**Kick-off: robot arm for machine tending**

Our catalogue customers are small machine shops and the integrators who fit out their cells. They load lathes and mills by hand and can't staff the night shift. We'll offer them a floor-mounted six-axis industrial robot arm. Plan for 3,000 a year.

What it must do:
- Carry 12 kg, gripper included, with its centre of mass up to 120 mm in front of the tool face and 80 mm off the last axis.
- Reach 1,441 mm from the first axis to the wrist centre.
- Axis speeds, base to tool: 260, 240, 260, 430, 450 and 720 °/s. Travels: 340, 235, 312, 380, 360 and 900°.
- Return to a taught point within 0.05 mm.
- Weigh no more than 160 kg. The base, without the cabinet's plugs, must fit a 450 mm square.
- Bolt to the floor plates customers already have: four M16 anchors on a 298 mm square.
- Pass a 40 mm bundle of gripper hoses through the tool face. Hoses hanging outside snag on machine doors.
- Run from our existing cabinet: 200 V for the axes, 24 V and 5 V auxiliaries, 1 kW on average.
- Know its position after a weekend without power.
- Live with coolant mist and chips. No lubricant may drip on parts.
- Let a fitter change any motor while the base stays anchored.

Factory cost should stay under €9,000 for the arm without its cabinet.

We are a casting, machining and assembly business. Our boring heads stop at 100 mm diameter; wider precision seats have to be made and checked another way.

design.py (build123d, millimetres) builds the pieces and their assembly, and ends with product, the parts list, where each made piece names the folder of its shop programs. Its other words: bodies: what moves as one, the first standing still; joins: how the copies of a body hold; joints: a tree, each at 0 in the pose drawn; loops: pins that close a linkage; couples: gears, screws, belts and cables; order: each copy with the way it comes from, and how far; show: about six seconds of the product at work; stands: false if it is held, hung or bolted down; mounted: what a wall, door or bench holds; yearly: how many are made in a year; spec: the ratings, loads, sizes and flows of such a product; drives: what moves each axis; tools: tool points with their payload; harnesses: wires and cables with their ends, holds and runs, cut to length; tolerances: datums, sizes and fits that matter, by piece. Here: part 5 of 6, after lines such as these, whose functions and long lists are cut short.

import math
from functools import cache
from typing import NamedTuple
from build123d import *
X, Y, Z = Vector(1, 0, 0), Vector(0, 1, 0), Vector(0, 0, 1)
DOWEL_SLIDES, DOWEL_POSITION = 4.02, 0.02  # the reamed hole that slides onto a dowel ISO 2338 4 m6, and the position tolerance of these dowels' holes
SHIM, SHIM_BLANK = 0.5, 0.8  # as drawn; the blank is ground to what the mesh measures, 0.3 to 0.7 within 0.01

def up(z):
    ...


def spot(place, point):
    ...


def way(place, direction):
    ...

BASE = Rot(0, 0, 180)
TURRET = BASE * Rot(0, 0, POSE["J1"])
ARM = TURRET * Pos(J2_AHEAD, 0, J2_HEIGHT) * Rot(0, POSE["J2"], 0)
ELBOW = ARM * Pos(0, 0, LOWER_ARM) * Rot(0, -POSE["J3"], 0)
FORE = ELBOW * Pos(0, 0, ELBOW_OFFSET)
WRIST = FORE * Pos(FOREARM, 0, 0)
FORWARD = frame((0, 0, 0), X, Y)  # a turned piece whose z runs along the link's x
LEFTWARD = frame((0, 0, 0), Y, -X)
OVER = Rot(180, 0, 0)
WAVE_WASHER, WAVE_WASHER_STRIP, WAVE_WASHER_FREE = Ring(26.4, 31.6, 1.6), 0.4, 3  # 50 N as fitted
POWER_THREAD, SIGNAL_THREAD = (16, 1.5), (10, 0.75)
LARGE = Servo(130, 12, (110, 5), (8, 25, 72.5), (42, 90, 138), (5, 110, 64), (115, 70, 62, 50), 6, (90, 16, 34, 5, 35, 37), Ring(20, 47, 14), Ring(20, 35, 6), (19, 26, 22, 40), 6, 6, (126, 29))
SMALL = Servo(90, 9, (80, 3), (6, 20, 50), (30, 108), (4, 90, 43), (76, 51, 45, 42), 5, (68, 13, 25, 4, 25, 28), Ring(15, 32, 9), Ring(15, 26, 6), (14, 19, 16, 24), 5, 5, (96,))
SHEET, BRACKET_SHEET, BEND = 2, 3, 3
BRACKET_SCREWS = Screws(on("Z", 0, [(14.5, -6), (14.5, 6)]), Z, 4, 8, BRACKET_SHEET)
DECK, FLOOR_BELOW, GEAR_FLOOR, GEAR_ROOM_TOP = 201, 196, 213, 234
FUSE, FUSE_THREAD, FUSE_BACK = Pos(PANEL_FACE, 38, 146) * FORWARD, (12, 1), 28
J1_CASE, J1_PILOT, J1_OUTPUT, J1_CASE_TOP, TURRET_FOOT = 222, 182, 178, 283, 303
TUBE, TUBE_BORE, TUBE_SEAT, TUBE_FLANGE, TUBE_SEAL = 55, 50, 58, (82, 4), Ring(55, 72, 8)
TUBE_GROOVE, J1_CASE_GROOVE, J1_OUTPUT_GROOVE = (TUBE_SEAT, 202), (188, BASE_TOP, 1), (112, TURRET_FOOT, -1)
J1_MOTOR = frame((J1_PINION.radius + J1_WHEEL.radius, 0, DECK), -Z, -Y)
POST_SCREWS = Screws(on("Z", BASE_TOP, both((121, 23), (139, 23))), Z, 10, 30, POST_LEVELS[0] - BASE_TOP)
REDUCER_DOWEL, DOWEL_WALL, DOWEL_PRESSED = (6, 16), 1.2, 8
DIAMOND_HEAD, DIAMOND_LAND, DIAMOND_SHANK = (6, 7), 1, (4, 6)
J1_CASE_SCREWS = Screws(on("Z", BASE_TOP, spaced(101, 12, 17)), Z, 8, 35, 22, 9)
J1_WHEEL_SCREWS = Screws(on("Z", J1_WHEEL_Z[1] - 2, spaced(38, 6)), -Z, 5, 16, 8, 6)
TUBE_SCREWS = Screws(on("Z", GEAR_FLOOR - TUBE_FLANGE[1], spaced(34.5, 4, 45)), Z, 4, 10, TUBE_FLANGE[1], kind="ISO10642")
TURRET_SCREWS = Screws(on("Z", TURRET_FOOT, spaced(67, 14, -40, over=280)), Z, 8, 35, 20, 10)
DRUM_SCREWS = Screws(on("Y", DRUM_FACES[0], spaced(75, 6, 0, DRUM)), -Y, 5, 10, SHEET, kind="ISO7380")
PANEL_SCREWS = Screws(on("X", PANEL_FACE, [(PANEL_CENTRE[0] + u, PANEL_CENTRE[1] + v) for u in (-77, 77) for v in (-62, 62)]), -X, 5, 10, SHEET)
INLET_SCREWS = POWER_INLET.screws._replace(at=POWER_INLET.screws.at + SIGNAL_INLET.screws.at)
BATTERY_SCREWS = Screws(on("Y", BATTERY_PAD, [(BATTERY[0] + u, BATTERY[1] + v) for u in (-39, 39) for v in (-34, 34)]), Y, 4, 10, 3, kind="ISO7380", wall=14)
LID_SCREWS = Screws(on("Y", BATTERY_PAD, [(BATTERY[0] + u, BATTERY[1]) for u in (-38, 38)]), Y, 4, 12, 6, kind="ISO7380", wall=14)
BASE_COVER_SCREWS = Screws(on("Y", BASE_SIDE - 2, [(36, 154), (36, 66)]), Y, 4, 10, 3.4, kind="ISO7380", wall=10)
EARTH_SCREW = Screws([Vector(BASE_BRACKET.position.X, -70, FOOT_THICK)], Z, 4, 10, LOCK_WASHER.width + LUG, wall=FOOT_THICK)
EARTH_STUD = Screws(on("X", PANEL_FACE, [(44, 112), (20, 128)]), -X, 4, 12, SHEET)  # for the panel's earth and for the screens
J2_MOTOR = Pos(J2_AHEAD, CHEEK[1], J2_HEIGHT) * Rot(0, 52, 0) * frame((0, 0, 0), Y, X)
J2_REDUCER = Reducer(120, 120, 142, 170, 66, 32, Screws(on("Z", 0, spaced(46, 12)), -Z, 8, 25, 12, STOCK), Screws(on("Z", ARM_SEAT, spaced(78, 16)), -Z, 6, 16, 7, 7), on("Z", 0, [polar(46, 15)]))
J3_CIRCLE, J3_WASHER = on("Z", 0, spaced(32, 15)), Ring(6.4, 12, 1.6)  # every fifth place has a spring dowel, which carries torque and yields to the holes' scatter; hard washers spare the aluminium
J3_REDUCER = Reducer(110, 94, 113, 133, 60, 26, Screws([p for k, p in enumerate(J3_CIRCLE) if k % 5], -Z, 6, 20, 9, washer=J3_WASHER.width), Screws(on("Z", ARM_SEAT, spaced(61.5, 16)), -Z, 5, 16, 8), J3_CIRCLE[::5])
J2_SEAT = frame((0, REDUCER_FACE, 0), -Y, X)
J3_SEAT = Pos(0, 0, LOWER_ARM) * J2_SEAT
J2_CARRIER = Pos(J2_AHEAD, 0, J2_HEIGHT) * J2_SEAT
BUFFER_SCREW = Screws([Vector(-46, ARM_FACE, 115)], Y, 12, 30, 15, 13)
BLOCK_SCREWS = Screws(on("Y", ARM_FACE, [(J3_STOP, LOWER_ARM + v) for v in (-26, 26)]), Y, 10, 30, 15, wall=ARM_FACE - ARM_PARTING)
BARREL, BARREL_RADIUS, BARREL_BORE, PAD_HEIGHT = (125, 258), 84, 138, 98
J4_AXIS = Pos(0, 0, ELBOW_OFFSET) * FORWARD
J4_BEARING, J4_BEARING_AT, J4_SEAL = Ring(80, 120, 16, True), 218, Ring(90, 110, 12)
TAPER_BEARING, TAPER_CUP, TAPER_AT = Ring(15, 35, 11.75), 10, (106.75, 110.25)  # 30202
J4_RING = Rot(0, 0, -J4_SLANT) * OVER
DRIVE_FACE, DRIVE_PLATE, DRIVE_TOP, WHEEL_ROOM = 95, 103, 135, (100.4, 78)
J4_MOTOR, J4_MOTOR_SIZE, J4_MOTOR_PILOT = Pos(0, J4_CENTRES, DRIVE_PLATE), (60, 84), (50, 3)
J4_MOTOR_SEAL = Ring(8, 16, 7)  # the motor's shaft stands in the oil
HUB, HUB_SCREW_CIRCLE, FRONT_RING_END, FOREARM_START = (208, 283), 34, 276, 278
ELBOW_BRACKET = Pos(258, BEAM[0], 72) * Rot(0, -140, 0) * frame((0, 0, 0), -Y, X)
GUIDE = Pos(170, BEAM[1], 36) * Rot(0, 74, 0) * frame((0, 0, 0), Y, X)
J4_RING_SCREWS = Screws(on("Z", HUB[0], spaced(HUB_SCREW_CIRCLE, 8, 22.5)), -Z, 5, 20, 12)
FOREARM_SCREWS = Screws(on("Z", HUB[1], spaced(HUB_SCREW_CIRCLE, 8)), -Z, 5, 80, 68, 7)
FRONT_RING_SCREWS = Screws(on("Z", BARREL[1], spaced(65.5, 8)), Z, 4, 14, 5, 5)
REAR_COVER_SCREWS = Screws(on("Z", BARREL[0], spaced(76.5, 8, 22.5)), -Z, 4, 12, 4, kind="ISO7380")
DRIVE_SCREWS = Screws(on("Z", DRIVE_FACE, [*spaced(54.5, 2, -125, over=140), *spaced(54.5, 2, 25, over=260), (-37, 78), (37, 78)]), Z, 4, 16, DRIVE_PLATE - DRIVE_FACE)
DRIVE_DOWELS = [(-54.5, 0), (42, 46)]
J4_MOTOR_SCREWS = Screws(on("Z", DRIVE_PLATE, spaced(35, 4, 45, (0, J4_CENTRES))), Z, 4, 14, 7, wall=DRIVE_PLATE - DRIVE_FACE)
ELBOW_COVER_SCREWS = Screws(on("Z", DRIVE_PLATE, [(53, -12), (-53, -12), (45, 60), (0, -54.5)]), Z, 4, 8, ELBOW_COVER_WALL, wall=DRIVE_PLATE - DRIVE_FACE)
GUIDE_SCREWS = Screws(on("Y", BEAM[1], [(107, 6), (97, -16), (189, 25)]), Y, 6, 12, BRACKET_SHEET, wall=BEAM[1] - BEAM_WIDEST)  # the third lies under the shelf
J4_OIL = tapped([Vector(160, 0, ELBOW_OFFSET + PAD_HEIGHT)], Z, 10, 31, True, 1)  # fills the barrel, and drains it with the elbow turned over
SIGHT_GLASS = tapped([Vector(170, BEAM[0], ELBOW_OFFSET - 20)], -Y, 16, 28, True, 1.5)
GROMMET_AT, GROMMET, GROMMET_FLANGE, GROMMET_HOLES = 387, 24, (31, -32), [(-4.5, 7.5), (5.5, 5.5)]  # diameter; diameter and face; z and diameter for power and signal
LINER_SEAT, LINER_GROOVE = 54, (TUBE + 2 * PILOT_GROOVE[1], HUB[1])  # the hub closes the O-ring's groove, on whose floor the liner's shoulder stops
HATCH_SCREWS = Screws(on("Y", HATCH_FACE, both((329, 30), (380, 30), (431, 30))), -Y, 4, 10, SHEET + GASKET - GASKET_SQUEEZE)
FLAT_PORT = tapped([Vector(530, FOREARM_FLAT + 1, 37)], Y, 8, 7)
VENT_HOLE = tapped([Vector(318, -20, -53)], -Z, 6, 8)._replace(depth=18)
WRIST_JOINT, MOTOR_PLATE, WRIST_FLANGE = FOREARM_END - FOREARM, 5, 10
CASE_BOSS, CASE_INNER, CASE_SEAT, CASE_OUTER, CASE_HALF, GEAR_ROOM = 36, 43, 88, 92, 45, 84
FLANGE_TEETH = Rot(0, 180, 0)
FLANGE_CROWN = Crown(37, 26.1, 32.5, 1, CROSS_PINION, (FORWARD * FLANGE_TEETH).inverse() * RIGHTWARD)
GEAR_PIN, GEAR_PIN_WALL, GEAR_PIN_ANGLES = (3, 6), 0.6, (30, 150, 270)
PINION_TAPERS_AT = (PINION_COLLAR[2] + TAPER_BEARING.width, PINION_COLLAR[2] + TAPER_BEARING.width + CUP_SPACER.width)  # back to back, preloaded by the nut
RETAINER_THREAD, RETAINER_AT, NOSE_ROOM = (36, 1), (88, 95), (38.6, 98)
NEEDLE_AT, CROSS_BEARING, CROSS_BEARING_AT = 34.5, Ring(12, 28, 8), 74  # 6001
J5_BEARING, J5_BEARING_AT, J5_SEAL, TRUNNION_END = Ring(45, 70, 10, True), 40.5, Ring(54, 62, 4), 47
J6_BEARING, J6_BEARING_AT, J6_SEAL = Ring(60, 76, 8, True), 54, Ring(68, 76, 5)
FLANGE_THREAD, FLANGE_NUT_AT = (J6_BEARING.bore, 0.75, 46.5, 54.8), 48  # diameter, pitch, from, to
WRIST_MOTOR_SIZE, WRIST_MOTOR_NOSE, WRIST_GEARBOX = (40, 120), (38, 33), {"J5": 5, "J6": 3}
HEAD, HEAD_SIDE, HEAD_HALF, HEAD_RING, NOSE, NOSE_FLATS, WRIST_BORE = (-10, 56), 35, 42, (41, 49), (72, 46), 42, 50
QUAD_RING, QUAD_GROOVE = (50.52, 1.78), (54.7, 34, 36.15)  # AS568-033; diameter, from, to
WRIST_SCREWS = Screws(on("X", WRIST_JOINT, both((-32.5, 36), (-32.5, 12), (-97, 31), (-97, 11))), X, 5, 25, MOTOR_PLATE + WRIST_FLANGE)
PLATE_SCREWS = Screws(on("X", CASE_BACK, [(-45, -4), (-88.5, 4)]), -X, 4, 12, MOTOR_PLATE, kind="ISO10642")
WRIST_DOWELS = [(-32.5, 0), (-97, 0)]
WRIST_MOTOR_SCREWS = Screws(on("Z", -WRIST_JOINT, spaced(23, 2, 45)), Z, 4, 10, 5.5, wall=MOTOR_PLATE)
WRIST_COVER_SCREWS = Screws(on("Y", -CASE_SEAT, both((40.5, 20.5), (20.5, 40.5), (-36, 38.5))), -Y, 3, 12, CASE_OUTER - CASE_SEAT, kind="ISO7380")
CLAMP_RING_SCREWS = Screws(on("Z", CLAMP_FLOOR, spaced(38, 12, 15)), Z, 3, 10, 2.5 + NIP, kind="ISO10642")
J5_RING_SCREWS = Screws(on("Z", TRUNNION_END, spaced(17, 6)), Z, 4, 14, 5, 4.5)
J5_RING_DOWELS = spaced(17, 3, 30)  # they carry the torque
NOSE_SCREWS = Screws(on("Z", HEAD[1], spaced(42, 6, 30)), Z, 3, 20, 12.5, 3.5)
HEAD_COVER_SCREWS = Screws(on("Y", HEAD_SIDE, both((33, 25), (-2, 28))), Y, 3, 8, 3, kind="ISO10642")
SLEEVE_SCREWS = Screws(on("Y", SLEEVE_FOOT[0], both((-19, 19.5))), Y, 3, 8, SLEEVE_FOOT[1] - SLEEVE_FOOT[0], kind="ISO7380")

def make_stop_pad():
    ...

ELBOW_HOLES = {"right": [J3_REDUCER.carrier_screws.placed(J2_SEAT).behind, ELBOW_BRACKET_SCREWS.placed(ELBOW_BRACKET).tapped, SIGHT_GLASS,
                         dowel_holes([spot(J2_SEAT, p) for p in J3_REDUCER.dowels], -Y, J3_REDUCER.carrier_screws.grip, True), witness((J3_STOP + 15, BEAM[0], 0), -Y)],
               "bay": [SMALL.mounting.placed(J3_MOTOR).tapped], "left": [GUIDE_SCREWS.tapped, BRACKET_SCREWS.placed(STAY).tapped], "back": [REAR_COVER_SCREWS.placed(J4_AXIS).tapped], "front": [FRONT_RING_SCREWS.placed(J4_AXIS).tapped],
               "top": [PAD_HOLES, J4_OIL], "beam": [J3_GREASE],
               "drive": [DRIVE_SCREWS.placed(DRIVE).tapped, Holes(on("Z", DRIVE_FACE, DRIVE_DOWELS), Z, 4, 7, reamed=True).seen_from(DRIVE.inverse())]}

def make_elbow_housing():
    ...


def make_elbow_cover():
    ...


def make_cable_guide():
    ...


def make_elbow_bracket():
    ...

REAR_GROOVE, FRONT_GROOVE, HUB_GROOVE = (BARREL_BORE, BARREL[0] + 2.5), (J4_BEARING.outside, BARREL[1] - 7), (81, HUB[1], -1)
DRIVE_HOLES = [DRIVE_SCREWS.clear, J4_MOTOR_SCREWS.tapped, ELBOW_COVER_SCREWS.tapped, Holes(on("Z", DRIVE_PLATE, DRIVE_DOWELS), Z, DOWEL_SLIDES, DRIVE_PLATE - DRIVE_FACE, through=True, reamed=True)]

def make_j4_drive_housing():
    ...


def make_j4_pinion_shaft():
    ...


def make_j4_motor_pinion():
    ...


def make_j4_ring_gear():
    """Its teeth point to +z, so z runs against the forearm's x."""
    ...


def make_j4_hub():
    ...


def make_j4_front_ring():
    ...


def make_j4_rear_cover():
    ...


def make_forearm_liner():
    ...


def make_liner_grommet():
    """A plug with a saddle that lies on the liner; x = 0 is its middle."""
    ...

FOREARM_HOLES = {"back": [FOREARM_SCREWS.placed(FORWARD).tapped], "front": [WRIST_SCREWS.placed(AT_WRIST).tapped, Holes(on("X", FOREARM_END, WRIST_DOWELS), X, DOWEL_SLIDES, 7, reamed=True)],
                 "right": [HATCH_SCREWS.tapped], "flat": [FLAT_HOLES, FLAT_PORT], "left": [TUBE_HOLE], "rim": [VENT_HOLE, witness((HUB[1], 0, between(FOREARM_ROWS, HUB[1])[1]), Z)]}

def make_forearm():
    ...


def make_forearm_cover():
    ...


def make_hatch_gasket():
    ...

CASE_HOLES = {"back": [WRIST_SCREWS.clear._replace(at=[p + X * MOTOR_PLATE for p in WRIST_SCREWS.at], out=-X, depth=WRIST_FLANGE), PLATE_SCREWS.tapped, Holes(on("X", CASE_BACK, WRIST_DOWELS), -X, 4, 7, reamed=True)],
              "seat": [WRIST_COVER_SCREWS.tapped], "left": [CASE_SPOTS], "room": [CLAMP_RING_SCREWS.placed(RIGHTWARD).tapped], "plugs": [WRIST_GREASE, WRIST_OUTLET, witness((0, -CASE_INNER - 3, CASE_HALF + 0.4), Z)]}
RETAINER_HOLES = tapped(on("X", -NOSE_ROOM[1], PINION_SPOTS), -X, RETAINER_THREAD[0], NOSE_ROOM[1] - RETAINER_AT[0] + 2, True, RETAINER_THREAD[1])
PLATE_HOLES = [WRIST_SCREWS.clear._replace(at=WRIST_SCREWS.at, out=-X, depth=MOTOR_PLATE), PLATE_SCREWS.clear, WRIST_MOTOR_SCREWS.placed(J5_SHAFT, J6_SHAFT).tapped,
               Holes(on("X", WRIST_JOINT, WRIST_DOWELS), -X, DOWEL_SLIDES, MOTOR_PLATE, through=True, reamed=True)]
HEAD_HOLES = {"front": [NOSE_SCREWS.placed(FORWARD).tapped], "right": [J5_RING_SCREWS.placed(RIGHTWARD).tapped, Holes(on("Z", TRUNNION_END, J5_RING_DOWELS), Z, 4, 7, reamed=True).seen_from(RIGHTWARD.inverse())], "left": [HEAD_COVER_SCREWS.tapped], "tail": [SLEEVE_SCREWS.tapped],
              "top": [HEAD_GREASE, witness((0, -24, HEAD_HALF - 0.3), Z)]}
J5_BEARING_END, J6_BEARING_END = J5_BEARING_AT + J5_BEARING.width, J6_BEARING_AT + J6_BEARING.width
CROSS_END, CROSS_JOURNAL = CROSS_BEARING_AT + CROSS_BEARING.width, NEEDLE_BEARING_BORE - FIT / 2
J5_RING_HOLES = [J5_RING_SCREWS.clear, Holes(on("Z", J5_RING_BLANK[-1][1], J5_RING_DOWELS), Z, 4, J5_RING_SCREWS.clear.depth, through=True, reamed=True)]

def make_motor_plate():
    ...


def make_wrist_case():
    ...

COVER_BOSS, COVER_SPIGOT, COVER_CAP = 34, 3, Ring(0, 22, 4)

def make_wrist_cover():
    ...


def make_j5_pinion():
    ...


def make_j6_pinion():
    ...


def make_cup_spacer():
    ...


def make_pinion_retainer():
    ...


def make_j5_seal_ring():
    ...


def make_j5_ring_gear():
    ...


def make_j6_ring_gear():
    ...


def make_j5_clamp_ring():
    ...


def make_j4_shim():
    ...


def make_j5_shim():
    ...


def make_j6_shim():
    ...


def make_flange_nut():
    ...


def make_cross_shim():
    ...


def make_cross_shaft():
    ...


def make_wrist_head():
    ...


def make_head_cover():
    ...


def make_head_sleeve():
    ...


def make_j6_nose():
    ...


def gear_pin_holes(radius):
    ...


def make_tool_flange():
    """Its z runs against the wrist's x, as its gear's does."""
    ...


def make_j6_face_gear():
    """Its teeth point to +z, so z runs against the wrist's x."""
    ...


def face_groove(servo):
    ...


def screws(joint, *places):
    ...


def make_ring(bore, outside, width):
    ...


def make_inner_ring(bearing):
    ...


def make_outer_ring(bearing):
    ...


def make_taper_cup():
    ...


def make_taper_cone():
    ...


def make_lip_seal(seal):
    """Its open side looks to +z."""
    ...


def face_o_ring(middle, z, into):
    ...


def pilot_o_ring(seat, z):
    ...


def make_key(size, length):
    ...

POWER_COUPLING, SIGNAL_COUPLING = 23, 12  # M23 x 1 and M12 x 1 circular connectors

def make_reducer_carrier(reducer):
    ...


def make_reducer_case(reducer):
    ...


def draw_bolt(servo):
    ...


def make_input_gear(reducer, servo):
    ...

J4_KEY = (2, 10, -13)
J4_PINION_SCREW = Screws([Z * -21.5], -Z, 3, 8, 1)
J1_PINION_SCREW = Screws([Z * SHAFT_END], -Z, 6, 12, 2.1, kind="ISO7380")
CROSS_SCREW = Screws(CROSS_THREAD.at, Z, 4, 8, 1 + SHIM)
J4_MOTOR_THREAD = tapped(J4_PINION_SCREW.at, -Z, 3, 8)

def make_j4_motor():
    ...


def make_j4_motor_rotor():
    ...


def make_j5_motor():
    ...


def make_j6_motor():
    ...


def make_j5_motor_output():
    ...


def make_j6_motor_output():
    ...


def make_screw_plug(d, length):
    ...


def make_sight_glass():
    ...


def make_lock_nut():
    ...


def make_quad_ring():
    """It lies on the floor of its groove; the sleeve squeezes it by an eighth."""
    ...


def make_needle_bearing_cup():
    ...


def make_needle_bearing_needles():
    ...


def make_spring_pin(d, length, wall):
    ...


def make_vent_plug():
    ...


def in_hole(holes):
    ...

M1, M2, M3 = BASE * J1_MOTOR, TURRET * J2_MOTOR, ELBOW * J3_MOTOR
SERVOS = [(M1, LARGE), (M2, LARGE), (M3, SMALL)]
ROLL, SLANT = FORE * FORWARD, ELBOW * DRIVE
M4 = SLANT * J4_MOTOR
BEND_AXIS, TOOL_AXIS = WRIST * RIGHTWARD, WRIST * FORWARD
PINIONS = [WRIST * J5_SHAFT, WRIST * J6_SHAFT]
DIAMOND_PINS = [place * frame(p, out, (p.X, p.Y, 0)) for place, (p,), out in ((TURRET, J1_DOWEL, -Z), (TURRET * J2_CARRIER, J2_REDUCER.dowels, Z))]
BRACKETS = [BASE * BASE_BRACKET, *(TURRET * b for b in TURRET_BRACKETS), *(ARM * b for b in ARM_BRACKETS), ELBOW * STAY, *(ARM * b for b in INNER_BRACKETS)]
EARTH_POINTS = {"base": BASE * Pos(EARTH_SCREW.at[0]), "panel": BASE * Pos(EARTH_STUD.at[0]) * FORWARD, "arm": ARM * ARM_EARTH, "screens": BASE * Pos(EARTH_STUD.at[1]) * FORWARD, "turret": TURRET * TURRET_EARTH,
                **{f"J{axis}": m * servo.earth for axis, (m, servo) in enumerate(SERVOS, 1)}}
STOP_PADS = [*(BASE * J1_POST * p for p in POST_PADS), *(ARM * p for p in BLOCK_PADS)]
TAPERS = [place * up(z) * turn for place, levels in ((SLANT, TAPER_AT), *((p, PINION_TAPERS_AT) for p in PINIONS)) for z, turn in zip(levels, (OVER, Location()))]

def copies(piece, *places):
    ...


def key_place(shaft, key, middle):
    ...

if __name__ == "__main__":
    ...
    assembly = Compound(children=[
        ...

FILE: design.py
        *copies(make_stop_pad(), *STOP_PADS),  # Stop pad
        ELBOW * J2_SEAT * make_reducer_carrier(J3_REDUCER),  # J3 reducer carrier-1
        ARM * J3_SEAT * make_reducer_case(J3_REDUCER),  # J3 reducer case-1
        ELBOW * J2_SEAT * face_o_ring(*J3_REDUCER.carrier_groove),  # J3 carrier O-ring-1
        ARM * J3_SEAT * pilot_o_ring(*J3_REDUCER.case_groove),  # J3 case O-ring-1
        M3 * make_input_gear(J3_REDUCER, SMALL),  # J3 input gear-1
        *screws(draw_bolt(SMALL), M3),  # J3 draw bolt
        *screws(J3_REDUCER.carrier_screws, ELBOW * J2_SEAT),  # J3 carrier screw
        *[ELBOW * J2_SEAT * seat * up(-J3_WASHER.width) * make_ring(*J3_WASHER[:3]) for seat in J3_REDUCER.carrier_screws.seats],  # J3 carrier washer
        *screws(J3_REDUCER.case_screws, ARM * J3_SEAT),  # J3 case screw

        ELBOW * make_elbow_housing(),  # Elbow housing-1
        ELBOW * GUIDE * make_cable_guide(),  # Cable guide-1
        *screws(GUIDE_SCREWS, ELBOW),  # Guide screw
        ELBOW * ELBOW_BRACKET * make_elbow_bracket(),  # Elbow bracket-1
        ELBOW * in_hole(J4_OIL) * make_screw_plug(10, 8),  # J4 oil plug-1
        ELBOW * in_hole(SIGHT_GLASS) * make_sight_glass(),  # Sight glass-1
        SLANT * make_j4_drive_housing(),  # J4 drive housing-1
        *screws(DRIVE_SCREWS, SLANT),  # Drive screw
        *copies(make_ring(0, 4, 12), *(SLANT * Pos(*p, DRIVE_FACE - 6) for p in DRIVE_DOWELS)),  # Drive dowel
        SLANT * make_j4_pinion_shaft(),  # J4 pinion shaft-1
        *copies(make_taper_cup(), *TAPERS),  # Taper bearing cup
        *copies(make_taper_cone(), *TAPERS),  # Taper bearing cone
        *copies(make_lock_nut(), *(place * up(TAPER_BEARING.width) for place in TAPERS[1::2])),  # Lock nut
        SLANT * up(DRIVE_TOP - 5) * make_ring(0, TAPER_BEARING.outside, 5),  # End cap-1
        M4 * make_j4_motor(),  # J4 motor-1
        M4 * make_j4_motor_rotor(),  # J4 motor rotor-1
        M4 * up(J4_MOTOR_SEAL.width - J4_MOTOR_PILOT[1]) * OVER * make_lip_seal(J4_MOTOR_SEAL),  # J4 motor seal-1
        *screws(J4_MOTOR_SCREWS, SLANT),  # J4 motor screw
        M4 * make_j4_motor_pinion(),  # J4 motor pinion-1
        M4 * key_place(8, J4_KEY[0], J4_KEY[2]) * make_key(*J4_KEY[:2]),  # J4 key-1
        M4 * up(-22.5) * make_ring(3.2, 12, 0.5),  # J4 pinion washer-1
        *screws(J4_PINION_SCREW, M4),  # J4 pinion screw
        SLANT * make_elbow_cover(),  # Elbow cover-1
        *screws(ELBOW_COVER_SCREWS, SLANT),  # Elbow cover screw
        ROLL * J4_RING * make_j4_ring_gear(),  # J4 ring gear-1
        *screws(J4_RING_SCREWS, ROLL),  # J4 ring screw
        ROLL * make_j4_hub(),  # J4 hub-1
        ROLL * face_o_ring(*HUB_GROOVE),  # Hub O-ring-1
        ROLL * up(J4_BEARING_AT - SHIM) * make_j4_shim(),  # J4 shim-1
        ROLL * up(J4_BEARING_AT) * make_outer_ring(J4_BEARING),  # J4 bearing outer-1
        ROLL * up(J4_BEARING_AT) * make_inner_ring(J4_BEARING),  # J4 bearing inner-1
        ROLL * make_j4_front_ring(),  # J4 front ring-1
        ROLL * pilot_o_ring(*FRONT_GROOVE),  # Front ring O-ring-1
        *screws(FRONT_RING_SCREWS, ROLL),  # Front ring screw
        ROLL * up(FRONT_RING_END) * OVER * make_lip_seal(J4_SEAL),  # J4 seal-1
        ROLL * make_j4_rear_cover(),  # J4 rear cover-1
        ROLL * pilot_o_ring(*REAR_GROOVE),  # Rear cover O-ring-1
        *screws(REAR_COVER_SCREWS, ROLL),  # Rear cover screw

        FORE * make_forearm(),  # Forearm-1
        *screws(FOREARM_SCREWS, ROLL),  # Forearm screw
        ROLL * make_forearm_liner(),  # Forearm liner-1
        ROLL * pilot_o_ring(*LINER_GROOVE),  # Liner O-ring-1
        FORE * in_hole(VENT_HOLE) * make_vent_plug(),  # Vent plug-1
        FORE * make_forearm_cover(),  # Forearm cover-1
        FORE * make_hatch_gasket(),  # Hatch gasket-1
        FORE * Pos(GROMMET_AT, 0, 0) * make_liner_grommet(),  # Liner grommet-1
        *screws(HATCH_SCREWS, FORE),  # Forearm cover screw
        FORE * in_hole(FLAT_PORT) * make_screw_plug(8, 5),  # Blanking plug-1
        WRIST * make_motor_plate(),  # Motor plate-1
        *screws(PLATE_SCREWS, WRIST),  # Plate screw
        PINIONS[0] * up(-WRIST_JOINT) * make_j5_motor(),  # J5 motor-1
        PINIONS[0] * up(-WRIST_JOINT) * make_j5_motor_output(),  # J5 motor output-1
        PINIONS[1] * up(-WRIST_JOINT) * make_j6_motor(),  # J6 motor-1
        PINIONS[1] * up(-WRIST_JOINT) * make_j6_motor_output(),  # J6 motor output-1
        *screws(WRIST_MOTOR_SCREWS, *PINIONS),  # Wrist motor screw
        WRIST * make_wrist_case(),  # Wrist case-1
        *screws(WRIST_SCREWS, WRIST),  # Wrist screw
        *[WRIST * Pos(WRIST_JOINT - 5.5, *p) * FORWARD * make_ring(0, 4, 16) for p in WRIST_DOWELS],  # Wrist dowel
        PINIONS[0] * make_j5_pinion(),  # J5 pinion-1
        PINIONS[1] * make_j6_pinion(),  # J6 pinion-1
        *copies(make_cup_spacer(), *(p * up(PINION_TAPERS_AT[0]) for p in PINIONS)),  # Cup spacer
        *copies(make_pinion_retainer(), *PINIONS),  # Pinion retainer
        BEND_AXIS * make_j5_seal_ring(),  # J5 seal ring-1
        BEND_AXIS * up(J5_BEARING_END) * make_j5_shim(),  # J5 shim-1
        BEND_AXIS * up(J5_BEARING_AT) * make_outer_ring(J5_BEARING),  # J5 bearing outer-1
        BEND_AXIS * up(J5_BEARING_AT) * make_inner_ring(J5_BEARING),  # J5 bearing inner-1
        BEND_AXIS * up(CASE_BOSS) * make_lip_seal(J5_SEAL),  # J5 seal-1
        BEND_AXIS * make_j5_clamp_ring(),  # J5 clamp ring-1
        *screws(CLAMP_RING_SCREWS, BEND_AXIS),  # Clamp ring screw
        BEND_AXIS * make_j5_ring_gear(),  # J5 ring gear-1
        *screws(J5_RING_SCREWS, BEND_AXIS),  # J5 ring screw
        *copies(make_ring(0, 4, 12), *(BEND_AXIS * Pos(*p, TRUNNION_END - 6) for p in J5_RING_DOWELS)),  # J5 ring dowel
        BEND_AXIS * up(CROSS_BEARING_AT - SHIM) * make_cross_shim(),  # Cross shim-1
        WRIST * LEFTWARD * make_j6_ring_gear(),  # J6 ring gear-1
        BEND_AXIS * make_cross_shaft(),  # Cross shaft-1
        BEND_AXIS * up(NEEDLE_AT) * make_needle_bearing_cup(),  # Needle bearing outer-1
        BEND_AXIS * up(NEEDLE_AT) * make_needle_bearing_needles(),  # Needle bearing inner-1
        BEND_AXIS * up(CROSS_BEARING_AT) * make_outer_ring(CROSS_BEARING),  # Cross bearing outer-1
        BEND_AXIS * up(CROSS_BEARING_AT) * make_inner_ring(CROSS_BEARING),  # Cross bearing inner-1
        BEND_AXIS * up(CASE_OUTER - COVER_CAP.width) * make_ring(*COVER_CAP[:3]),  # Cover cap-1
        BEND_AXIS * up(CROSS_END) * make_ring(4.3, 16, 1),  # Cross washer-1
        *screws(CROSS_SCREW, BEND_AXIS),  # Cross screw
        WRIST * make_wrist_cover(),  # Wrist cover-1
        *screws(WRIST_COVER_SCREWS, WRIST),  # Wrist cover screw
        WRIST * make_wrist_head(),  # Wrist head-1
        WRIST * make_head_cover(),  # Head cover-1
        *screws(HEAD_COVER_SCREWS, WRIST),  # Head cover screw
        *screws(SLEEVE_SCREWS, WRIST),  # Sleeve screw
        TOOL_AXIS * make_head_sleeve(),  # Head sleeve-1
        TOOL_AXIS * make_j6_nose(),  # J6 nose-1
        *screws(NOSE_SCREWS, TOOL_AXIS),  # Nose screw
        TOOL_AXIS * up(J6_BEARING_AT) * make_outer_ring(J6_BEARING),  # J6 bearing outer-1
        TOOL_AXIS * up(J6_BEARING_AT) * make_inner_ring(J6_BEARING),  # J6 bearing inner-1
        TOOL_AXIS * up(J6_BEARING_END) * make_j6_shim(),  # J6 shim-1
        TOOL_AXIS * up(sum(QUAD_GROOVE[1:]) / 2) * make_quad_ring(),  # Sleeve seal-1
        TOOL_AXIS * up(NOSE[0]) * OVER * make_lip_seal(J6_SEAL),  # J6 seal-1
        TOOL_AXIS * make_flange_nut(),  # Flange nut-1
        TOOL_AXIS * FLANGE_TEETH * make_tool_flange(),  # Tool flange-1
        TOOL_AXIS * FLANGE_TEETH * make_j6_face_gear(),  # J6 face gear-1
        *[TOOL_AXIS * in_hole(hole) * make_spring_pin(*GEAR_PIN, GEAR_PIN_WALL) for hole in gear_pin_holes(FLANGE_CROWN.outer - 0.2)],  # Gear pin
    ])


# ---------------------------------------------------------------- parts list

YELLOW, BLACK, RED = "#f8dc00 paint", "#1d1e22 paint", "#c62a3c paint"
CAST_ALLOY, GEAR_STEEL, BAR_ALLOY, SHEET_STEEL = "aluminium A356", "case-hardening steel 16MnCr5", "aluminium 6061-T6", "steel DC01"
BRACKET_STEEL, SHIM_STEEL, STOP_STEEL = "mild steel S235", "spring steel", "structural steel S355"
MADE = [("ductile iron", BLACK, "Base"), ("ductile iron", YELLOW, "Turret", "Lower arm"), (CAST_ALLOY, YELLOW, "Elbow housing", "Forearm"), (CAST_ALLOY, "aluminium", "J4 drive housing"),
        (CAST_ALLOY, BLACK, "Wrist case", "Wrist head", "Large motor flange", "Small motor flange", "Large stator case", "Large terminal case", "Small stator case"),
        (CAST_ALLOY, RED, "Large end plate", "Small end plate"), ("ABS", "#1d1e22 plastic", "Base cover", "Elbow cover", "Battery cover"), ("PBT-GF30", "#c62a3c plastic", "Encoder cap"),
        (SHEET_STEEL, BLACK, "Drum cover"), ("brass C360", "brass", "Magnet holder"), ("TPU", "black rubber", "Buffer sleeve", "Stop pad"), ("aluminium 5052-H32", YELLOW, "Forearm cover"),
        ("aluminium 5052-H32", BLACK, "Head cover"), ("phosphor bronze", "nickel", "Contact strip"), ("FR4", "green plastic", "Encoder board"), ("rubber NBR", "black rubber", "Liner grommet", "Hatch gasket"),
        (GEAR_STEEL, "steel", "J1 pinion", "J1 centre gear", "J4 pinion shaft", "J4 motor pinion", "J4 ring gear", "J5 pinion", "J6 pinion", "J5 ring gear", "J6 ring gear", "J6 face gear", "Cross shaft", "J5 seal ring"),
        (STOP_STEEL, "blackened steel", "Stop post", "Stop block"), ("steel C45", "steel", "Large motor shaft", "Small motor shaft"), ("steel C45", "blackened steel", "Cable tube", "Stop buffer", "J4 hub", "J4 front ring", "Tool flange"),
        ("steel C45", "steel", "Cup spacer", "Pinion retainer", "Flange nut"),
        (SHIM_STEEL, "ground steel", "J4 shim", "J5 shim", "J6 shim", "Cross shim"), (SHEET_STEEL, "zinc steel", "Connector panel"), (BRACKET_STEEL, BLACK, "Cable bracket", "Cable guide", "Elbow bracket"),
        ("mild steel S235", "blackened steel", "J5 clamp ring"), (BAR_ALLOY, BLACK, "J4 rear cover", "Motor plate", "Wrist cover", "J6 nose"), (BAR_ALLOY, "black anodised aluminium", "Head sleeve"), (BAR_ALLOY, "aluminium", "Forearm liner")]

SCREWED = {"Base cover screw": BASE_COVER_SCREWS, "Drum screw": DRUM_SCREWS, "Panel screw": PANEL_SCREWS, "Inlet screw": INLET_SCREWS, "Holder screw": BATTERY_SCREWS, "Battery cover screw": LID_SCREWS,
           "Earth screw": EARTH_SCREW, "Earth stud": EARTH_STUD, "Tube screw": TUBE_SCREWS, "J1 case screw": J1_CASE_SCREWS, "Centre gear screw": J1_WHEEL_SCREWS, "J1 pinion screw": J1_PINION_SCREW, "Bracket screw": BRACKET_SCREWS,
           "Large brake screw": LARGE.brake_screws, "Large tie bolt": LARGE.tie_bolts, "Large motor screw": LARGE.mounting, "Small brake screw": SMALL.brake_screws, "Small tie bolt": SMALL.tie_bolts,
           "Small motor screw": SMALL.mounting, "Board screw": LARGE.board_screws, "Cap screw": LARGE.cap_screws, "Turret screw": TURRET_SCREWS, "J2 draw bolt": draw_bolt(LARGE),
           "J2 carrier screw": J2_REDUCER.carrier_screws, "J2 case screw": J2_REDUCER.case_screws, "Buffer screw": BUFFER_SCREW, "J3 draw bolt": draw_bolt(SMALL), "J3 carrier screw": J3_REDUCER.carrier_screws,
           "J3 case screw": J3_REDUCER.case_screws, "Guide screw": GUIDE_SCREWS, "Drive screw": DRIVE_SCREWS, "J4 motor screw": J4_MOTOR_SCREWS, "J4 pinion screw": J4_PINION_SCREW,
           "Elbow cover screw": ELBOW_COVER_SCREWS, "J4 ring screw": J4_RING_SCREWS, "Front ring screw": FRONT_RING_SCREWS, "Rear cover screw": REAR_COVER_SCREWS, "Forearm screw": FOREARM_SCREWS,
           "Forearm cover screw": HATCH_SCREWS, "Plate screw": PLATE_SCREWS, "Wrist motor screw": WRIST_MOTOR_SCREWS, "Wrist screw": WRIST_SCREWS, "Clamp ring screw": CLAMP_RING_SCREWS,
           "J5 ring screw": J5_RING_SCREWS, "Cross screw": CROSS_SCREW, "Wrist cover screw": WRIST_COVER_SCREWS, "Head cover screw": HEAD_COVER_SCREWS, "Sleeve screw": SLEEVE_SCREWS, "Nose screw": NOSE_SCREWS,
           "Post screw": POST_SCREWS, "Block screw": BLOCK_SCREWS, "Motor earth screw": LARGE.earth_screw}

def unit(text, material, finish, **grams):
    """The pieces of one bought unit, with their masses."""
    return {name.replace("_", " "): {"bought": text, "material": material, "finish": finish, "grams": g} for name, g in grams.items()}


def bearing(name, text, outer, inner):
    return unit(text, "bearing steel 100Cr6", "ground steel", **{f"{name} outer": outer, f"{name} inner": inner})


def lip_seal(seal, grams, rubber="NBR"):
    return {"bought": f"rotary shaft seal {seal.bore} x {seal.outside} x {seal.width}, {rubber}", "material": f"rubber {rubber}", "finish": "black rubber" if rubber == "NBR" else "#7a3f22 rubber", "grams": grams}


def thread(male, d, pitch, start, end):
    return {"male": male, "d": d, "pitch": pitch, "from": [0, 0, start], "to": [0, 0, end]}


PIECES = {
    **{name: {"folder": name.lower().replace(" ", "_"), "material": material, "finish": finish} for material, finish, *names in MADE for name in names},
    **{name: {"bought": f"{s.kind} M{s.d}x{s.length}", "finish": "zinc steel" if name in ("Battery cover screw", "Base cover screw") else "blackened steel"} for name, s in SCREWED.items()},
    **unit("hollow cycloidal reducer 32.54:1 with main bearings, 490 N m, 222 across", "steel", "blackened steel", J1_reducer_case=5900, J1_reducer_output=7200, J1_reducer_input=1500),
    **unit("cycloidal reducer 120:1 with main bearings and input gear, 550 N m, 170 across", "steel", "blackened steel", J2_reducer_case=4200, J2_reducer_carrier=3200, J2_input_gear=200),
    **unit("cycloidal reducer 110:1 with main bearings and input gear, 245 N m, 133 across", "steel", "blackened steel", J3_reducer_case=2100, J3_reducer_carrier=1700, J3_input_gear=160),
    **unit("frameless servo motor 115 x 50, 200 V, 8.2 N m at 13.2 A, 5000 rpm", "laminated silicon steel", "steel", Large_stator=1900, Large_winding=900, Large_rotor=940),
    **unit("frameless servo motor 76 x 42, 200 V, 2.5 N m at 4 A, 5000 rpm", "laminated silicon steel", "steel", Small_stator=650, Small_winding=200, Small_rotor=470),
    **unit("spring-applied servo holding brake 12 N m, 24 V 24 W, 90 x 34", "steel", "zinc steel", Large_brake=1150, Large_brake_disc=110),
    **unit("spring-applied servo holding brake 4 N m, 24 V 14 W, 68 x 25", "steel", "zinc steel", Small_brake=490, Small_brake_disc=40),
    **unit("short AC servo motor 60 square, 200 V 0.4 kW, 0.95 N m, 5000 rpm, with seal seat, 24 V brake and absolute encoder", "steel", BLACK, J4_motor=950, J4_motor_rotor=250),
    **{name: piece for axis, ratio in WRIST_GEARBOX.items() for name, piece in unit(
        f"AC servo gear motor 40 square, 200 V 0.25 kW, planetary {ratio}:1, {0.61 * ratio:.1f} N m, {6000 // ratio} rpm, sealed hollow output, with 24 V brake and absolute encoder",
        "steel", BLACK, **{f"{axis} motor": 940, f"{axis} motor output": 90}).items()},
    **bearing("Large front bearing", "sealed ball bearing 6204-2RS, 20 x 47 x 14", 62, 44), **bearing("Small front bearing", "sealed ball bearing 6002-2RS, 15 x 32 x 9", 18, 12), **bearing("Rear bearing", "sealed ball bearing 6002-2RS, 15 x 32 x 9", 18, 12),
    **bearing("Cross bearing", "BEARING 6001", 13, 9), **bearing("Needle bearing", "drawn cup needle bearing HK1612, 16 x 22 x 12", 6.6, 5.4),
    **bearing("J4 bearing", "crossed roller bearing 80 x 120 x 16, split outer ring, 42.1 kN", 402, 298),
    **bearing("J5 bearing", "crossed roller bearing 45 x 70 x 10, 11.3 kN", 86, 64), **bearing("J6 bearing", "slim crossed roller bearing 60 x 76 x 8, 7.3 kN", 52, 42),
    **unit("tapered roller bearing, bore 15, outside 35, 11.75 wide, 15.1 kN", "bearing steel 100Cr6", "ground steel", Taper_bearing_cup=16, Taper_bearing_cone=34),
    "Large shaft seal": lip_seal(LARGE.seal, 8, "FKM"), "Small shaft seal": lip_seal(SMALL.seal, 5, "FKM"), "Tube seal": lip_seal(TUBE_SEAL, 25),
    "J4 seal": lip_seal(J4_SEAL, 83, "FKM"), "J5 seal": lip_seal(J5_SEAL, 6, "FKM"), "J6 seal": lip_seal(J6_SEAL, 9, "FKM"), "J4 motor seal": lip_seal(J4_MOTOR_SEAL, 2, "FKM"),
    **unit(f"quad ring {QUAD_RING[0]} x {QUAD_RING[1]}, FKM", "rubber FKM", "#7a3f22 rubber", Sleeve_seal=0.8), "Liner O-ring": {"bought": f"ORING {TUBE - 1}x2"},
    **{f"{name} O-ring": {"bought": f"ORING {middle - 2}x2"} for name, middle in (("Large", face_groove(LARGE)), ("Small", face_groove(SMALL)), ("J1 case", J1_CASE_GROOVE[0]), ("J1 output", J1_OUTPUT_GROOVE[0]),
                                                                                 ("J2 carrier", J2_REDUCER.carrier_groove[0]), ("J3 carrier", J3_REDUCER.carrier_groove[0]), ("Hub", HUB_GROOVE[0]))},
    **{f"{name} O-ring": {"bought": f"ORING {seat - 4}x2"} for name, seat in (("Tube", TUBE_SEAT), ("J2 case", J2_REDUCER.case), ("J3 case", J3_REDUCER.case), ("Rear cover", BARREL_BORE), ("Front ring", J4_BEARING.outside))},
    **unit(f"wave spring washer for a bearing, 31.6 x 26.4 x 0.4, 50 N, {WAVE_WASHER_FREE} high when free", "spring steel", "steel", Wave_washer=0.7),
    **unit("slotted spring pin ISO 8752 {} x {}, heavy duty, 6.32 kN".format(*GEAR_PIN), "spring steel", "steel", Gear_pin=0.2), **unit("hardened washer 6.4 x 12 x 1.6, 300 HV", "steel", "blackened steel", J3_carrier_washer=1),
    **unit("sealing end cap 35 x 5, NBR", "rubber NBR", "black rubber", End_cap=8), **unit("sealing end cap 22 x 4, NBR", "rubber NBR", "black rubber", Cover_cap=3), **unit("breather plug M6", "brass", "brass", Vent_plug=4),
    **unit("parallel key DIN 6885 A 6 x 6 x 12", "steel C45", "steel", Large_key=3), **unit("parallel key DIN 6885 A 5 x 5 x 12", "steel C45", "steel", Small_key=2),
    **unit("parallel key DIN 6885 A 2 x 2 x 10", "steel C45", "steel", J4_key=0.3), **unit("slotted spring pin ISO 8752 {} x {}, heavy duty, 26 kN".format(*REDUCER_DOWEL), "spring steel", "steel", Reducer_dowel=2.2),
    **unit("diamond locating pin DIN 6321 C {} x {}, hardened".format(*DIAMOND_HEAD), "steel", "ground steel", Diamond_pin=1.6),
    **unit("washer 6.4 x 24 x 1.6", "steel", "steel", J1_pinion_washer=5), **unit("washer 3.2 x 12 x 0.5", "steel", "steel", J4_pinion_washer=0.4), **unit("washer 4.3 x 16 x 1", "steel", "steel", Cross_washer=1.5),
    **unit("toothed lock washer DIN 6798 A 4.3", "spring steel", "zinc steel", Earth_washer=0.1),
    "Earth nut": {"bought": "ISO4032 M4"}, "Inlet nut": {"bought": "ISO4032 M4"}, "Encoder magnet": {"bought": "MAGNET 6x2.5"}, "Drive dowel": {"bought": "ISO2338 4x12"}, "Wrist dowel": {"bought": "ISO2338 4x16"}, "J5 ring dowel": {"bought": "ISO2338 4x12"},
    **unit("self-locking shaft nut KM2, M15 x 1", "steel", "steel", Lock_nut=10),
    **unit("screw plug DIN 906 M10 x 1", "steel", "zinc steel", J4_oil_plug=4),
    **unit("screw plug M6", "steel", "blackened steel", Grease_plug=1, Outlet_plug=1), **unit("screw plug M8", "steel", "blackened steel", Blanking_plug=2), **unit("oil sight glass M16 x 1.5", "aluminium", "aluminium", Sight_glass=9),
    **unit("M23 power receptacle, 6 pins, the third PE and on the shell, 630 V 28 A", "zinc", "nickel", Power_socket=35), **unit("M23 angled power plug, 6 pins, 630 V 28 A", "zinc", "#34363a paint", Power_plug=110),
    **unit("M12 receptacle, B-coded, 2 pins, 4 A", "brass", "nickel", Brake_socket=12), **unit("M12 angled plug, B-coded, 2 pins, 4 A", "PA6", "black plastic", Brake_plug=20),
    **unit("M12 receptacle, A-coded, 8 pins, screened", "brass", "nickel", Encoder_socket=12), **unit("M12 angled plug, A-coded, 8 pins, screened", "zinc", "#34363a paint", Encoder_plug=30),
    **unit("round nut M10 x 0.75, 14 across", "brass", "nickel", Socket_nut=1), **unit("heavy-duty panel connector 10B with gasket, coded, 42 pins, 250 V 10 A", "aluminium", "grey paint", Inlet=170),
    **unit("modular heavy-duty panel connector 24B with gasket and earthed frame, 250 V: 2 x 4 pins 40 A, 8 pins 16 A, 2 x 12 pins 10 A", "aluminium", "grey paint", Power_inlet=380),
    **unit("panel fuse holder with its nut and a fuse 5 x 20, F 0.5 A", "PBT-GF30", "black plastic", Fuse_holder=6, Fuse_nut=0.5),
    **unit("panel battery holder for 4 C cells, with spring contacts", "PP", "#1d1e22 plastic", Battery_holder=70), **unit("alkaline cell LR14 (C), 1.5 V", "steel", "#b08a3c paint", Cell=68),
}
THREADS = {
    "J1 reducer output": TURRET_SCREWS.tapped.threads(), "J1 reducer input": J1_WHEEL_SCREWS.tapped.threads(), "J2 reducer carrier": J2_REDUCER.carrier_screws.tapped.threads(),
    "J3 reducer carrier": J3_REDUCER.carrier_screws.tapped.threads(), "J4 motor rotor": J4_MOTOR_THREAD.threads(),
    "Fuse holder": [thread(True, *FUSE_THREAD, -SHEET, 8)], "Fuse nut": [thread(False, *FUSE_THREAD, 0, 3)],
    "Tool flange": [thread(True, *FLANGE_THREAD[:2], -FLANGE_THREAD[2], -FLANGE_THREAD[3])], "Flange nut": [thread(False, *FLANGE_THREAD[:2], FLANGE_NUT_AT, J6_BEARING_AT)],
    "Wrist case": RETAINER_HOLES.threads(), "Pinion retainer": [thread(True, *RETAINER_THREAD, *RETAINER_AT)], "Vent plug": [thread(True, 6, 1, 0, -6)],
    "Lock nut": [thread(False, 15, 1, 0, 5)], "J4 oil plug": [thread(True, 10, 1, 0, -8)], "Grease plug": [thread(True, 6, 1, 0, -6)], "Outlet plug": [thread(True, 6, 1, 0, -6)],
    "Blanking plug": [thread(True, 8, 1.25, 0, -5)], "Sight glass": [thread(True, 16, 1.5, 0, -8)], "Socket nut": [thread(False, *SIGNAL_THREAD, 0, 2)],
    **{f"{kind} socket": [thread(True, *back, 0, -6.5), thread(True, front, 1, 13, 3)] for kind, back, front in (("Power", POWER_THREAD, POWER_COUPLING), ("Brake", SIGNAL_THREAD, SIGNAL_COUPLING), ("Encoder", SIGNAL_THREAD, SIGNAL_COUPLING))},
    **{f"{kind} plug": [thread(False, front, 1, 4, 13)] for kind, front in (("Power", POWER_COUPLING), ("Brake", SIGNAL_COUPLING), ("Encoder", SIGNAL_COUPLING))},
}
for name, threads in THREADS.items():
    PIECES[name]["threads"] = threads
PIECES["Large winding"]["finish"] = PIECES["Small winding"]["finish"] = "copper"
PIECES["Sleeve seal"]["flexible"] = PIECES["Wave washer"]["flexible"] = True

DOWELLED = {"Elbow housing": ELBOW_HOLES["drive"], "J4 drive housing": DRIVE_HOLES, "Forearm": FOREARM_HOLES["front"], "Motor plate": PLATE_HOLES, "Wrist case": CASE_HOLES["back"],
            "Wrist head": HEAD_HOLES["right"], "J5 ring gear": J5_RING_HOLES}
TOLERANCES = {name: {"features": [{"at": p - h.out * h.depth / 2, "d": h.d, "position": DOWEL_POSITION} for h in holes if h.reamed for p in h.at]} for name, holes in DOWELLED.items()}
# The seats of reducers, motors and the J4 bearing that are wider than the boring head are finish-milled and gauged to H7
WIDE_SEATS = {"Base": [(up(GEAR_ROOM_TOP), J1_PILOT), (J1_MOTOR * OVER, LARGE.pilot[0])], "Turret": [(J2_CARRIER, J2_REDUCER.carrier), (J2_MOTOR * OVER, LARGE.pilot[0])],
              "Lower arm": [(seat * up(reducer.case_groove[1]), reducer.case) for seat, reducer in ((J2_SEAT, J2_REDUCER), (J3_SEAT, J3_REDUCER))],
              "Elbow housing": [(J4_AXIS * up(J4_BEARING_AT), J4_BEARING.outside)]}
for name, seats in WIDE_SEATS.items():
    TOLERANCES.setdefault(name, {"features": []})["features"] += [{"at": spot(place, Z), "d": d, "size": "H7"} for place, d in seats]


def named(*names, k=1):
    """The k-th copy of each piece; of screws, the k-th joint's set."""
    count = lambda name: len(SCREWED[name].at) if name in SCREWED else 1
    return [copy for name in names for copy in ([name] if name not in PIECES else [f"{name}-{(k - 1) * count(name) + i + 1}" for i in range(count(name))])]


def numbered(name, first, last):
    return [f"{name}-{k}" for k in range(first, last + 1)]


def of_servo(axis, *names):
    """Copies in the servo of J1, J2 or J3."""
    size, k = ("Large", axis) if axis < 3 else ("Small", 1)
    return [copy for name in names for copy in (named(name, k=axis) if name in PIECES else named(f"{size} {name}", k=k))]


def earth_washer(name):
    return f"Earth washer-{list(EARTH_POINTS).index(name) + 1}"


def servo_fixed(axis):
    return of_servo(axis, "motor flange", "stator case", "end plate", "stator", "winding", "brake", "brake screw", "front bearing outer", "shaft seal", "O-ring", "tie bolt", "motor screw", "Rear bearing outer", "Wave washer",
                    "Encoder board", "Board screw", "Encoder cap", "Cap screw", "Power socket", "Power plug", "Encoder socket", "Socket nut", "Encoder plug", "Motor earth screw",
                    *["terminal case", "Brake socket", "Brake plug"] * (axis < 3)) + [earth_washer(f"J{axis}")]


def servo_turning(axis):
    return of_servo(axis, "motor shaft", "rotor", "brake disc", "front bearing inner", "key", "Rear bearing inner", "Magnet holder", "Encoder magnet")


def bracket(k):
    return named("Cable bracket", "Bracket screw", k=k)


def wrist_rotor(k):
    return [f"J{4 + k} pinion-1", f"J{4 + k} motor output-1", f"Lock nut-{k + 1}", *numbered("Taper bearing cone", 2 * k + 1, 2 * k + 2)]


J3_WASHERS, GEAR_PINS = numbered("J3 carrier washer", 1, len(J3_REDUCER.carrier_screws.at)), numbered("Gear pin", 1, len(GEAR_PIN_ANGLES))
J3_DOWELS = numbered("Reducer dowel", 1, len(J3_REDUCER.dowels))
BODIES = {
    "base": ["Base-1"],
    "J1 rotor": servo_turning(1) + named("J1 pinion", "J1 pinion washer", "J1 pinion screw"),
    "J1 centre gear": named("J1 centre gear", "J1 reducer input", "Centre gear screw"),
    "turret": named("Turret", "J1 reducer output", "Turret screw", "Tube seal-1", "Grease plug-2", "Outlet plug-1", "J1 output O-ring", "J2 reducer carrier", "J2 carrier O-ring", "J2 carrier screw", "Earth screw-3", earth_washer("turret"))
    + numbered("Diamond pin", 1, 2) + servo_fixed(2) + bracket(2) + bracket(3),
    "J2 rotor": servo_turning(2) + named("J2 input gear", "J2 draw bolt"),
    "lower arm": named("Lower arm", "J2 reducer case", "J2 case screw", "J3 reducer case", "J3 case screw", "Stop buffer", "Buffer screw", "J2 case O-ring", "J3 case O-ring", "Outlet plug-2", "Outlet plug-3")
    + named("Buffer sleeve", "Stop block", "Stop pad-3", "Stop pad-4", "Block screw", "Earth screw-2", "Earth washer-3") + [copy for k in (4, 5, 7, 8, 9) for copy in bracket(k)],
    "elbow": named("Elbow housing", "J3 reducer carrier", "J3 carrier O-ring", "J3 carrier screw", "Grease plug-3", "Cable guide", "Guide screw", "Elbow bracket", "J4 oil plug", "Sight glass", "J4 drive housing", "Drive screw",
                   "Drive dowel-1", "Drive dowel-2", "Taper bearing cup-1", "Taper bearing cup-2", "End cap", "J4 motor", "J4 motor screw", "Elbow cover", "Elbow cover screw", "J4 bearing outer", "J4 front ring",
                   "Front ring screw", "Front ring O-ring", "J4 seal", "J4 rear cover", "Rear cover O-ring", "Rear cover screw", "Tube seal-2", "J4 motor seal")
    + servo_fixed(3) + bracket(6) + named("Bracket screw", k=10) + J3_DOWELS + J3_WASHERS,
    "J3 rotor": servo_turning(3) + named("J3 input gear", "J3 draw bolt"),
    "J4 rotor": named("J4 motor rotor", "J4 motor pinion", "J4 key", "J4 pinion washer", "J4 pinion screw"),
    "J4 pinion": named("J4 pinion shaft", "Taper bearing cone-1", "Taper bearing cone-2", "Lock nut"),
    "forearm": named("Forearm", "J4 hub", "Hub O-ring", "J4 ring gear", "J4 shim", "J4 ring screw", "J4 bearing inner", "Forearm screw", "Forearm liner", "Forearm cover", "Forearm cover screw", "Blanking plug", "Motor plate", "Plate screw",
                     "Liner O-ring", "Liner grommet", "Hatch gasket", "Vent plug", "J5 motor", "J6 motor", "Cross bearing outer", "Cover cap", "Wrist case", "Wrist screw", "Grease plug-4", "Outlet plug-4", "J5 bearing outer", "J5 seal", "J5 clamp ring", "Clamp ring screw", "Wrist cover", "Wrist cover screw")
    + [copy for k in (1, 2) for copy in named("Wrist motor screw", "Wrist dowel", "Cup spacer", "Pinion retainer", k=k)] + numbered("Taper bearing cup", 3, 6),
    "J5 rotor": wrist_rotor(1),
    "J6 rotor": wrist_rotor(2),
    "head": named("Wrist head", "J5 ring gear", "J5 shim", "J5 ring screw", "J5 bearing inner", "J5 seal ring", "Needle bearing outer", "Head cover", "Head cover screw", "Grease plug-5", "Sleeve screw", "Head sleeve", "J6 nose", "Nose screw",
                  "J6 bearing outer", "J6 seal") + [f"J5 ring dowel-{k}" for k in (1, 2, 3)],
    "cross shaft": named("Cross shaft", "Needle bearing inner", "Cross washer", "Cross screw"),
    "J6 ring gear": named("J6 ring gear", "Cross bearing inner", "Cross shim"),
    "flange": named("Tool flange", "J6 shim", "J6 bearing inner", "Flange nut", "Sleeve seal", "J6 face gear") + GEAR_PINS,
}

# Pressed seals, the end cap and dowels are drawn without the oversize that they are sold with
# Flange sealant closes the flat joints that have no O-ring (J4 drive housing and motor, motor plate and its motors, wrist cover, head cover, head sleeve, J6 nose),
# and medium threadlocker locks every screw and ring nut but those of earth and covers, and seals the plugs and the screws that are tapped through; neither is listed
JOINS = [[*of_servo(axis, a, b), how] for axis in (1, 2, 3) for a, b, how in (
    ("stator", "stator case", "glue"), ("rotor", "motor shaft", "glue"), ("Magnet holder", "motor shaft", "glue"), ("Encoder magnet", "Magnet holder", "glue"), ("shaft seal", "motor flange", "press"),
    ("front bearing inner", "motor shaft", "press"), ("Rear bearing inner", "motor shaft", "press"))]
JOINS += [[*named(a, b), "press"] for a, b in (
    ("Tube seal-1", "Turret"), ("Tube seal-2", "J4 rear cover"), ("J4 seal", "J4 front ring"), ("J5 seal", "Wrist case"), ("J6 seal", "J6 nose"), ("End cap", "J4 drive housing"),
    ("Taper bearing cup-1", "J4 drive housing"), ("Taper bearing cup-2", "J4 drive housing"), ("Taper bearing cone-1", "J4 pinion shaft"), ("Taper bearing cone-2", "J4 pinion shaft"),
    ("Drive dowel-1", "Elbow housing"), ("Drive dowel-2", "Elbow housing"), ("Wrist dowel-1", "Wrist case"), ("Wrist dowel-2", "Wrist case"),
    ("Needle bearing outer", "Wrist head"), ("J5 seal ring", "Wrist head"), ("Cross bearing outer", "Wrist cover"), ("Cover cap", "Wrist cover"), ("J4 motor seal", "J4 motor"),
    ("J6 face gear", "Tool flange"), *((pin, "J6 face gear") for pin in GEAR_PINS),
    ("Diamond pin-1", "Turret"), ("Diamond pin-2", "Turret"), *((dowel, "Elbow housing") for dowel in J3_DOWELS), *((f"J5 ring dowel-{k}", "Wrist head") for k in (1, 2, 3)),
    *((f"Taper bearing cone-{k + 3}", f"J{5 + k // 2} pinion") for k in range(4)))]
JOINS += [[*named(a, b), "glue"] for a, b in (("Forearm liner", "Forearm"), ("Buffer sleeve", "Stop buffer"), ("Head sleeve", "Wrist head"), ("Contact strip-1", "Battery cover"), ("Contact strip-2", "Battery cover"),
                                              ("Liner grommet", "Forearm liner"), *zip(numbered("Stop pad", 1, 4), ["Stop post"] * 2 + ["Stop block"] * 2))]


# ---------------------------------------------------------------- order of assembly

def put(names, place=None, direction=None, travel=60, **more):
    names = named(names) if isinstance(names, str) else names
    return {"put": names, **({"from": way(place, direction), "travel": travel} if place else {}), **more}


def fasten(name, place, k=1):
    return put(named(name, k=k), place, SCREWED[name].out, SCREWED[name].length + SCREWED[name].sunk + 5)


def group(name, *steps):
    return {"group": name, "steps": list(steps)}


def rings(name, k=1):
    return named(f"{name} outer", f"{name} inner", k=k)


def bracket_steps(k):
    return [put(f"Cable bracket-{k}", BRACKETS[k - 1], Z, 50), fasten("Bracket screw", BRACKETS[k - 1], k)]


def padded(stop, *pads):
    return group(stop.lower(), put(stop), *(put(f"Stop pad-{k}", STOP_PADS[k - 1], Z, 10) for k in pads))


def servo_steps(axis, *gear_steps):
    (m, servo), part = SERVOS[axis - 1], lambda *names: of_servo(axis, *names)
    return [
        group(f"J{axis} rotor", put(part("motor shaft")), put(part("rotor"), m, -Z, 140), put(rings("Rear bearing", axis), m, Z, 20), put(part("Magnet holder"), m, Z, 15), put(part("Encoder magnet"), m, Z, 10)),
        group(f"J{axis} cap", put(part("Encoder cap")), put(part("Encoder socket"), m, X, 20), put(part("Socket nut"), m, -X, 12)),
        group(f"J{axis} servo", put(part("motor flange")), put(part("front bearing outer", "front bearing inner"), m, Z), put(part("brake", "brake disc"), m, Z), put(part("brake screw"), m, Z),
              *[put(part("Brake socket"), m, X, 20)] * (servo is LARGE), put(part("stator case"), m, Z), put(part("stator", "winding"), m, Z, 90), *[put(part("terminal case"), m, Z)] * (servo is LARGE),
              *(put(copy, m * servo.earth, Z, 12) for copy in (earth_washer(f"J{axis}"), part("Motor earth screw"))),
              put(part("Power socket"), m, X, 20), put(f"@J{axis} rotor", m, Z, 180), put(part("Wave washer"), m, Z, 10), put(part("end plate"), m, Z, 30), put(part("tie bolt"), m, Z, 120),
              put(part("Encoder board"), m, Z, 20), put(part("Board screw"), m, Z, 20), put(f"@J{axis} cap", m, Z, 30), put(part("Cap screw"), m, Z, 40),
              put(part("shaft seal"), m, -Z, 30), put(part("O-ring"), m, -Z, 30), put(part("key"), m, X, 15), *gear_steps)]


def pinion_steps(k):
    place = PINIONS[k - 1]
    near, far = (put(named("Taper bearing cone", "Taper bearing cup", k=2 * k + n), place, Z, 80) for n in (1, 2))
    return group(f"J{4 + k} pinion", put(f"J{4 + k} pinion"), near, put(f"Cup spacer-{k}", place, Z), far, put(f"Lock nut-{k + 1}", place, Z))


ORDER = [
    *servo_steps(1, put("J1 pinion", M1, -Z), put("J1 pinion washer", M1, -Z), fasten("J1 pinion screw", M1)),
    *servo_steps(2, put("J2 input gear", M2, -Z), put("J2 draw bolt", M2, -Z, 80)),
    *servo_steps(3, put("J3 input gear", M3, -Z), put("J3 draw bolt", M3, -Z, 80)),
    # Base and J1. The J1 servo slides in from the front and is lifted into mesh; it comes out the same way.
    group("J1 reducer", put(named("J1 reducer case", "J1 reducer output", "J1 reducer input")), put("J1 centre gear", BASE, -Z), fasten("Centre gear screw", BASE),
          put("J1 case O-ring", BASE, -Z), put("J1 output O-ring", BASE, Z)),
    group("cable tube", put("Cable tube"), put("Tube O-ring", BASE, -Z)),
    put("Base"), *bracket_steps(1), *(put(name, path=[Z * 80, way(BASE, -X) * 130]) for name in ("Earth washer", "Earth screw")),
    put("@cable tube", BASE, Z, 140), fasten("Tube screw", BASE), put("@J1 reducer", BASE, Z, 140), fasten("J1 case screw", BASE),
    {"put": ["@J1 servo"], "path": [[0, 0, -28.5], way(BASE, X) * 200]}, fasten("Large motor screw", M1),
    padded("Stop post", 1, 2), put("@stop post", BASE, Z), fasten("Post screw", BASE),
    group("turret", put("Turret"), *(put(f"Diamond pin-{k}", place, Z, 20) for k, place in enumerate(DIAMOND_PINS, 1)), put("Tube seal-1", TURRET, -Z), put("Outlet plug-1", TURRET, Z)),
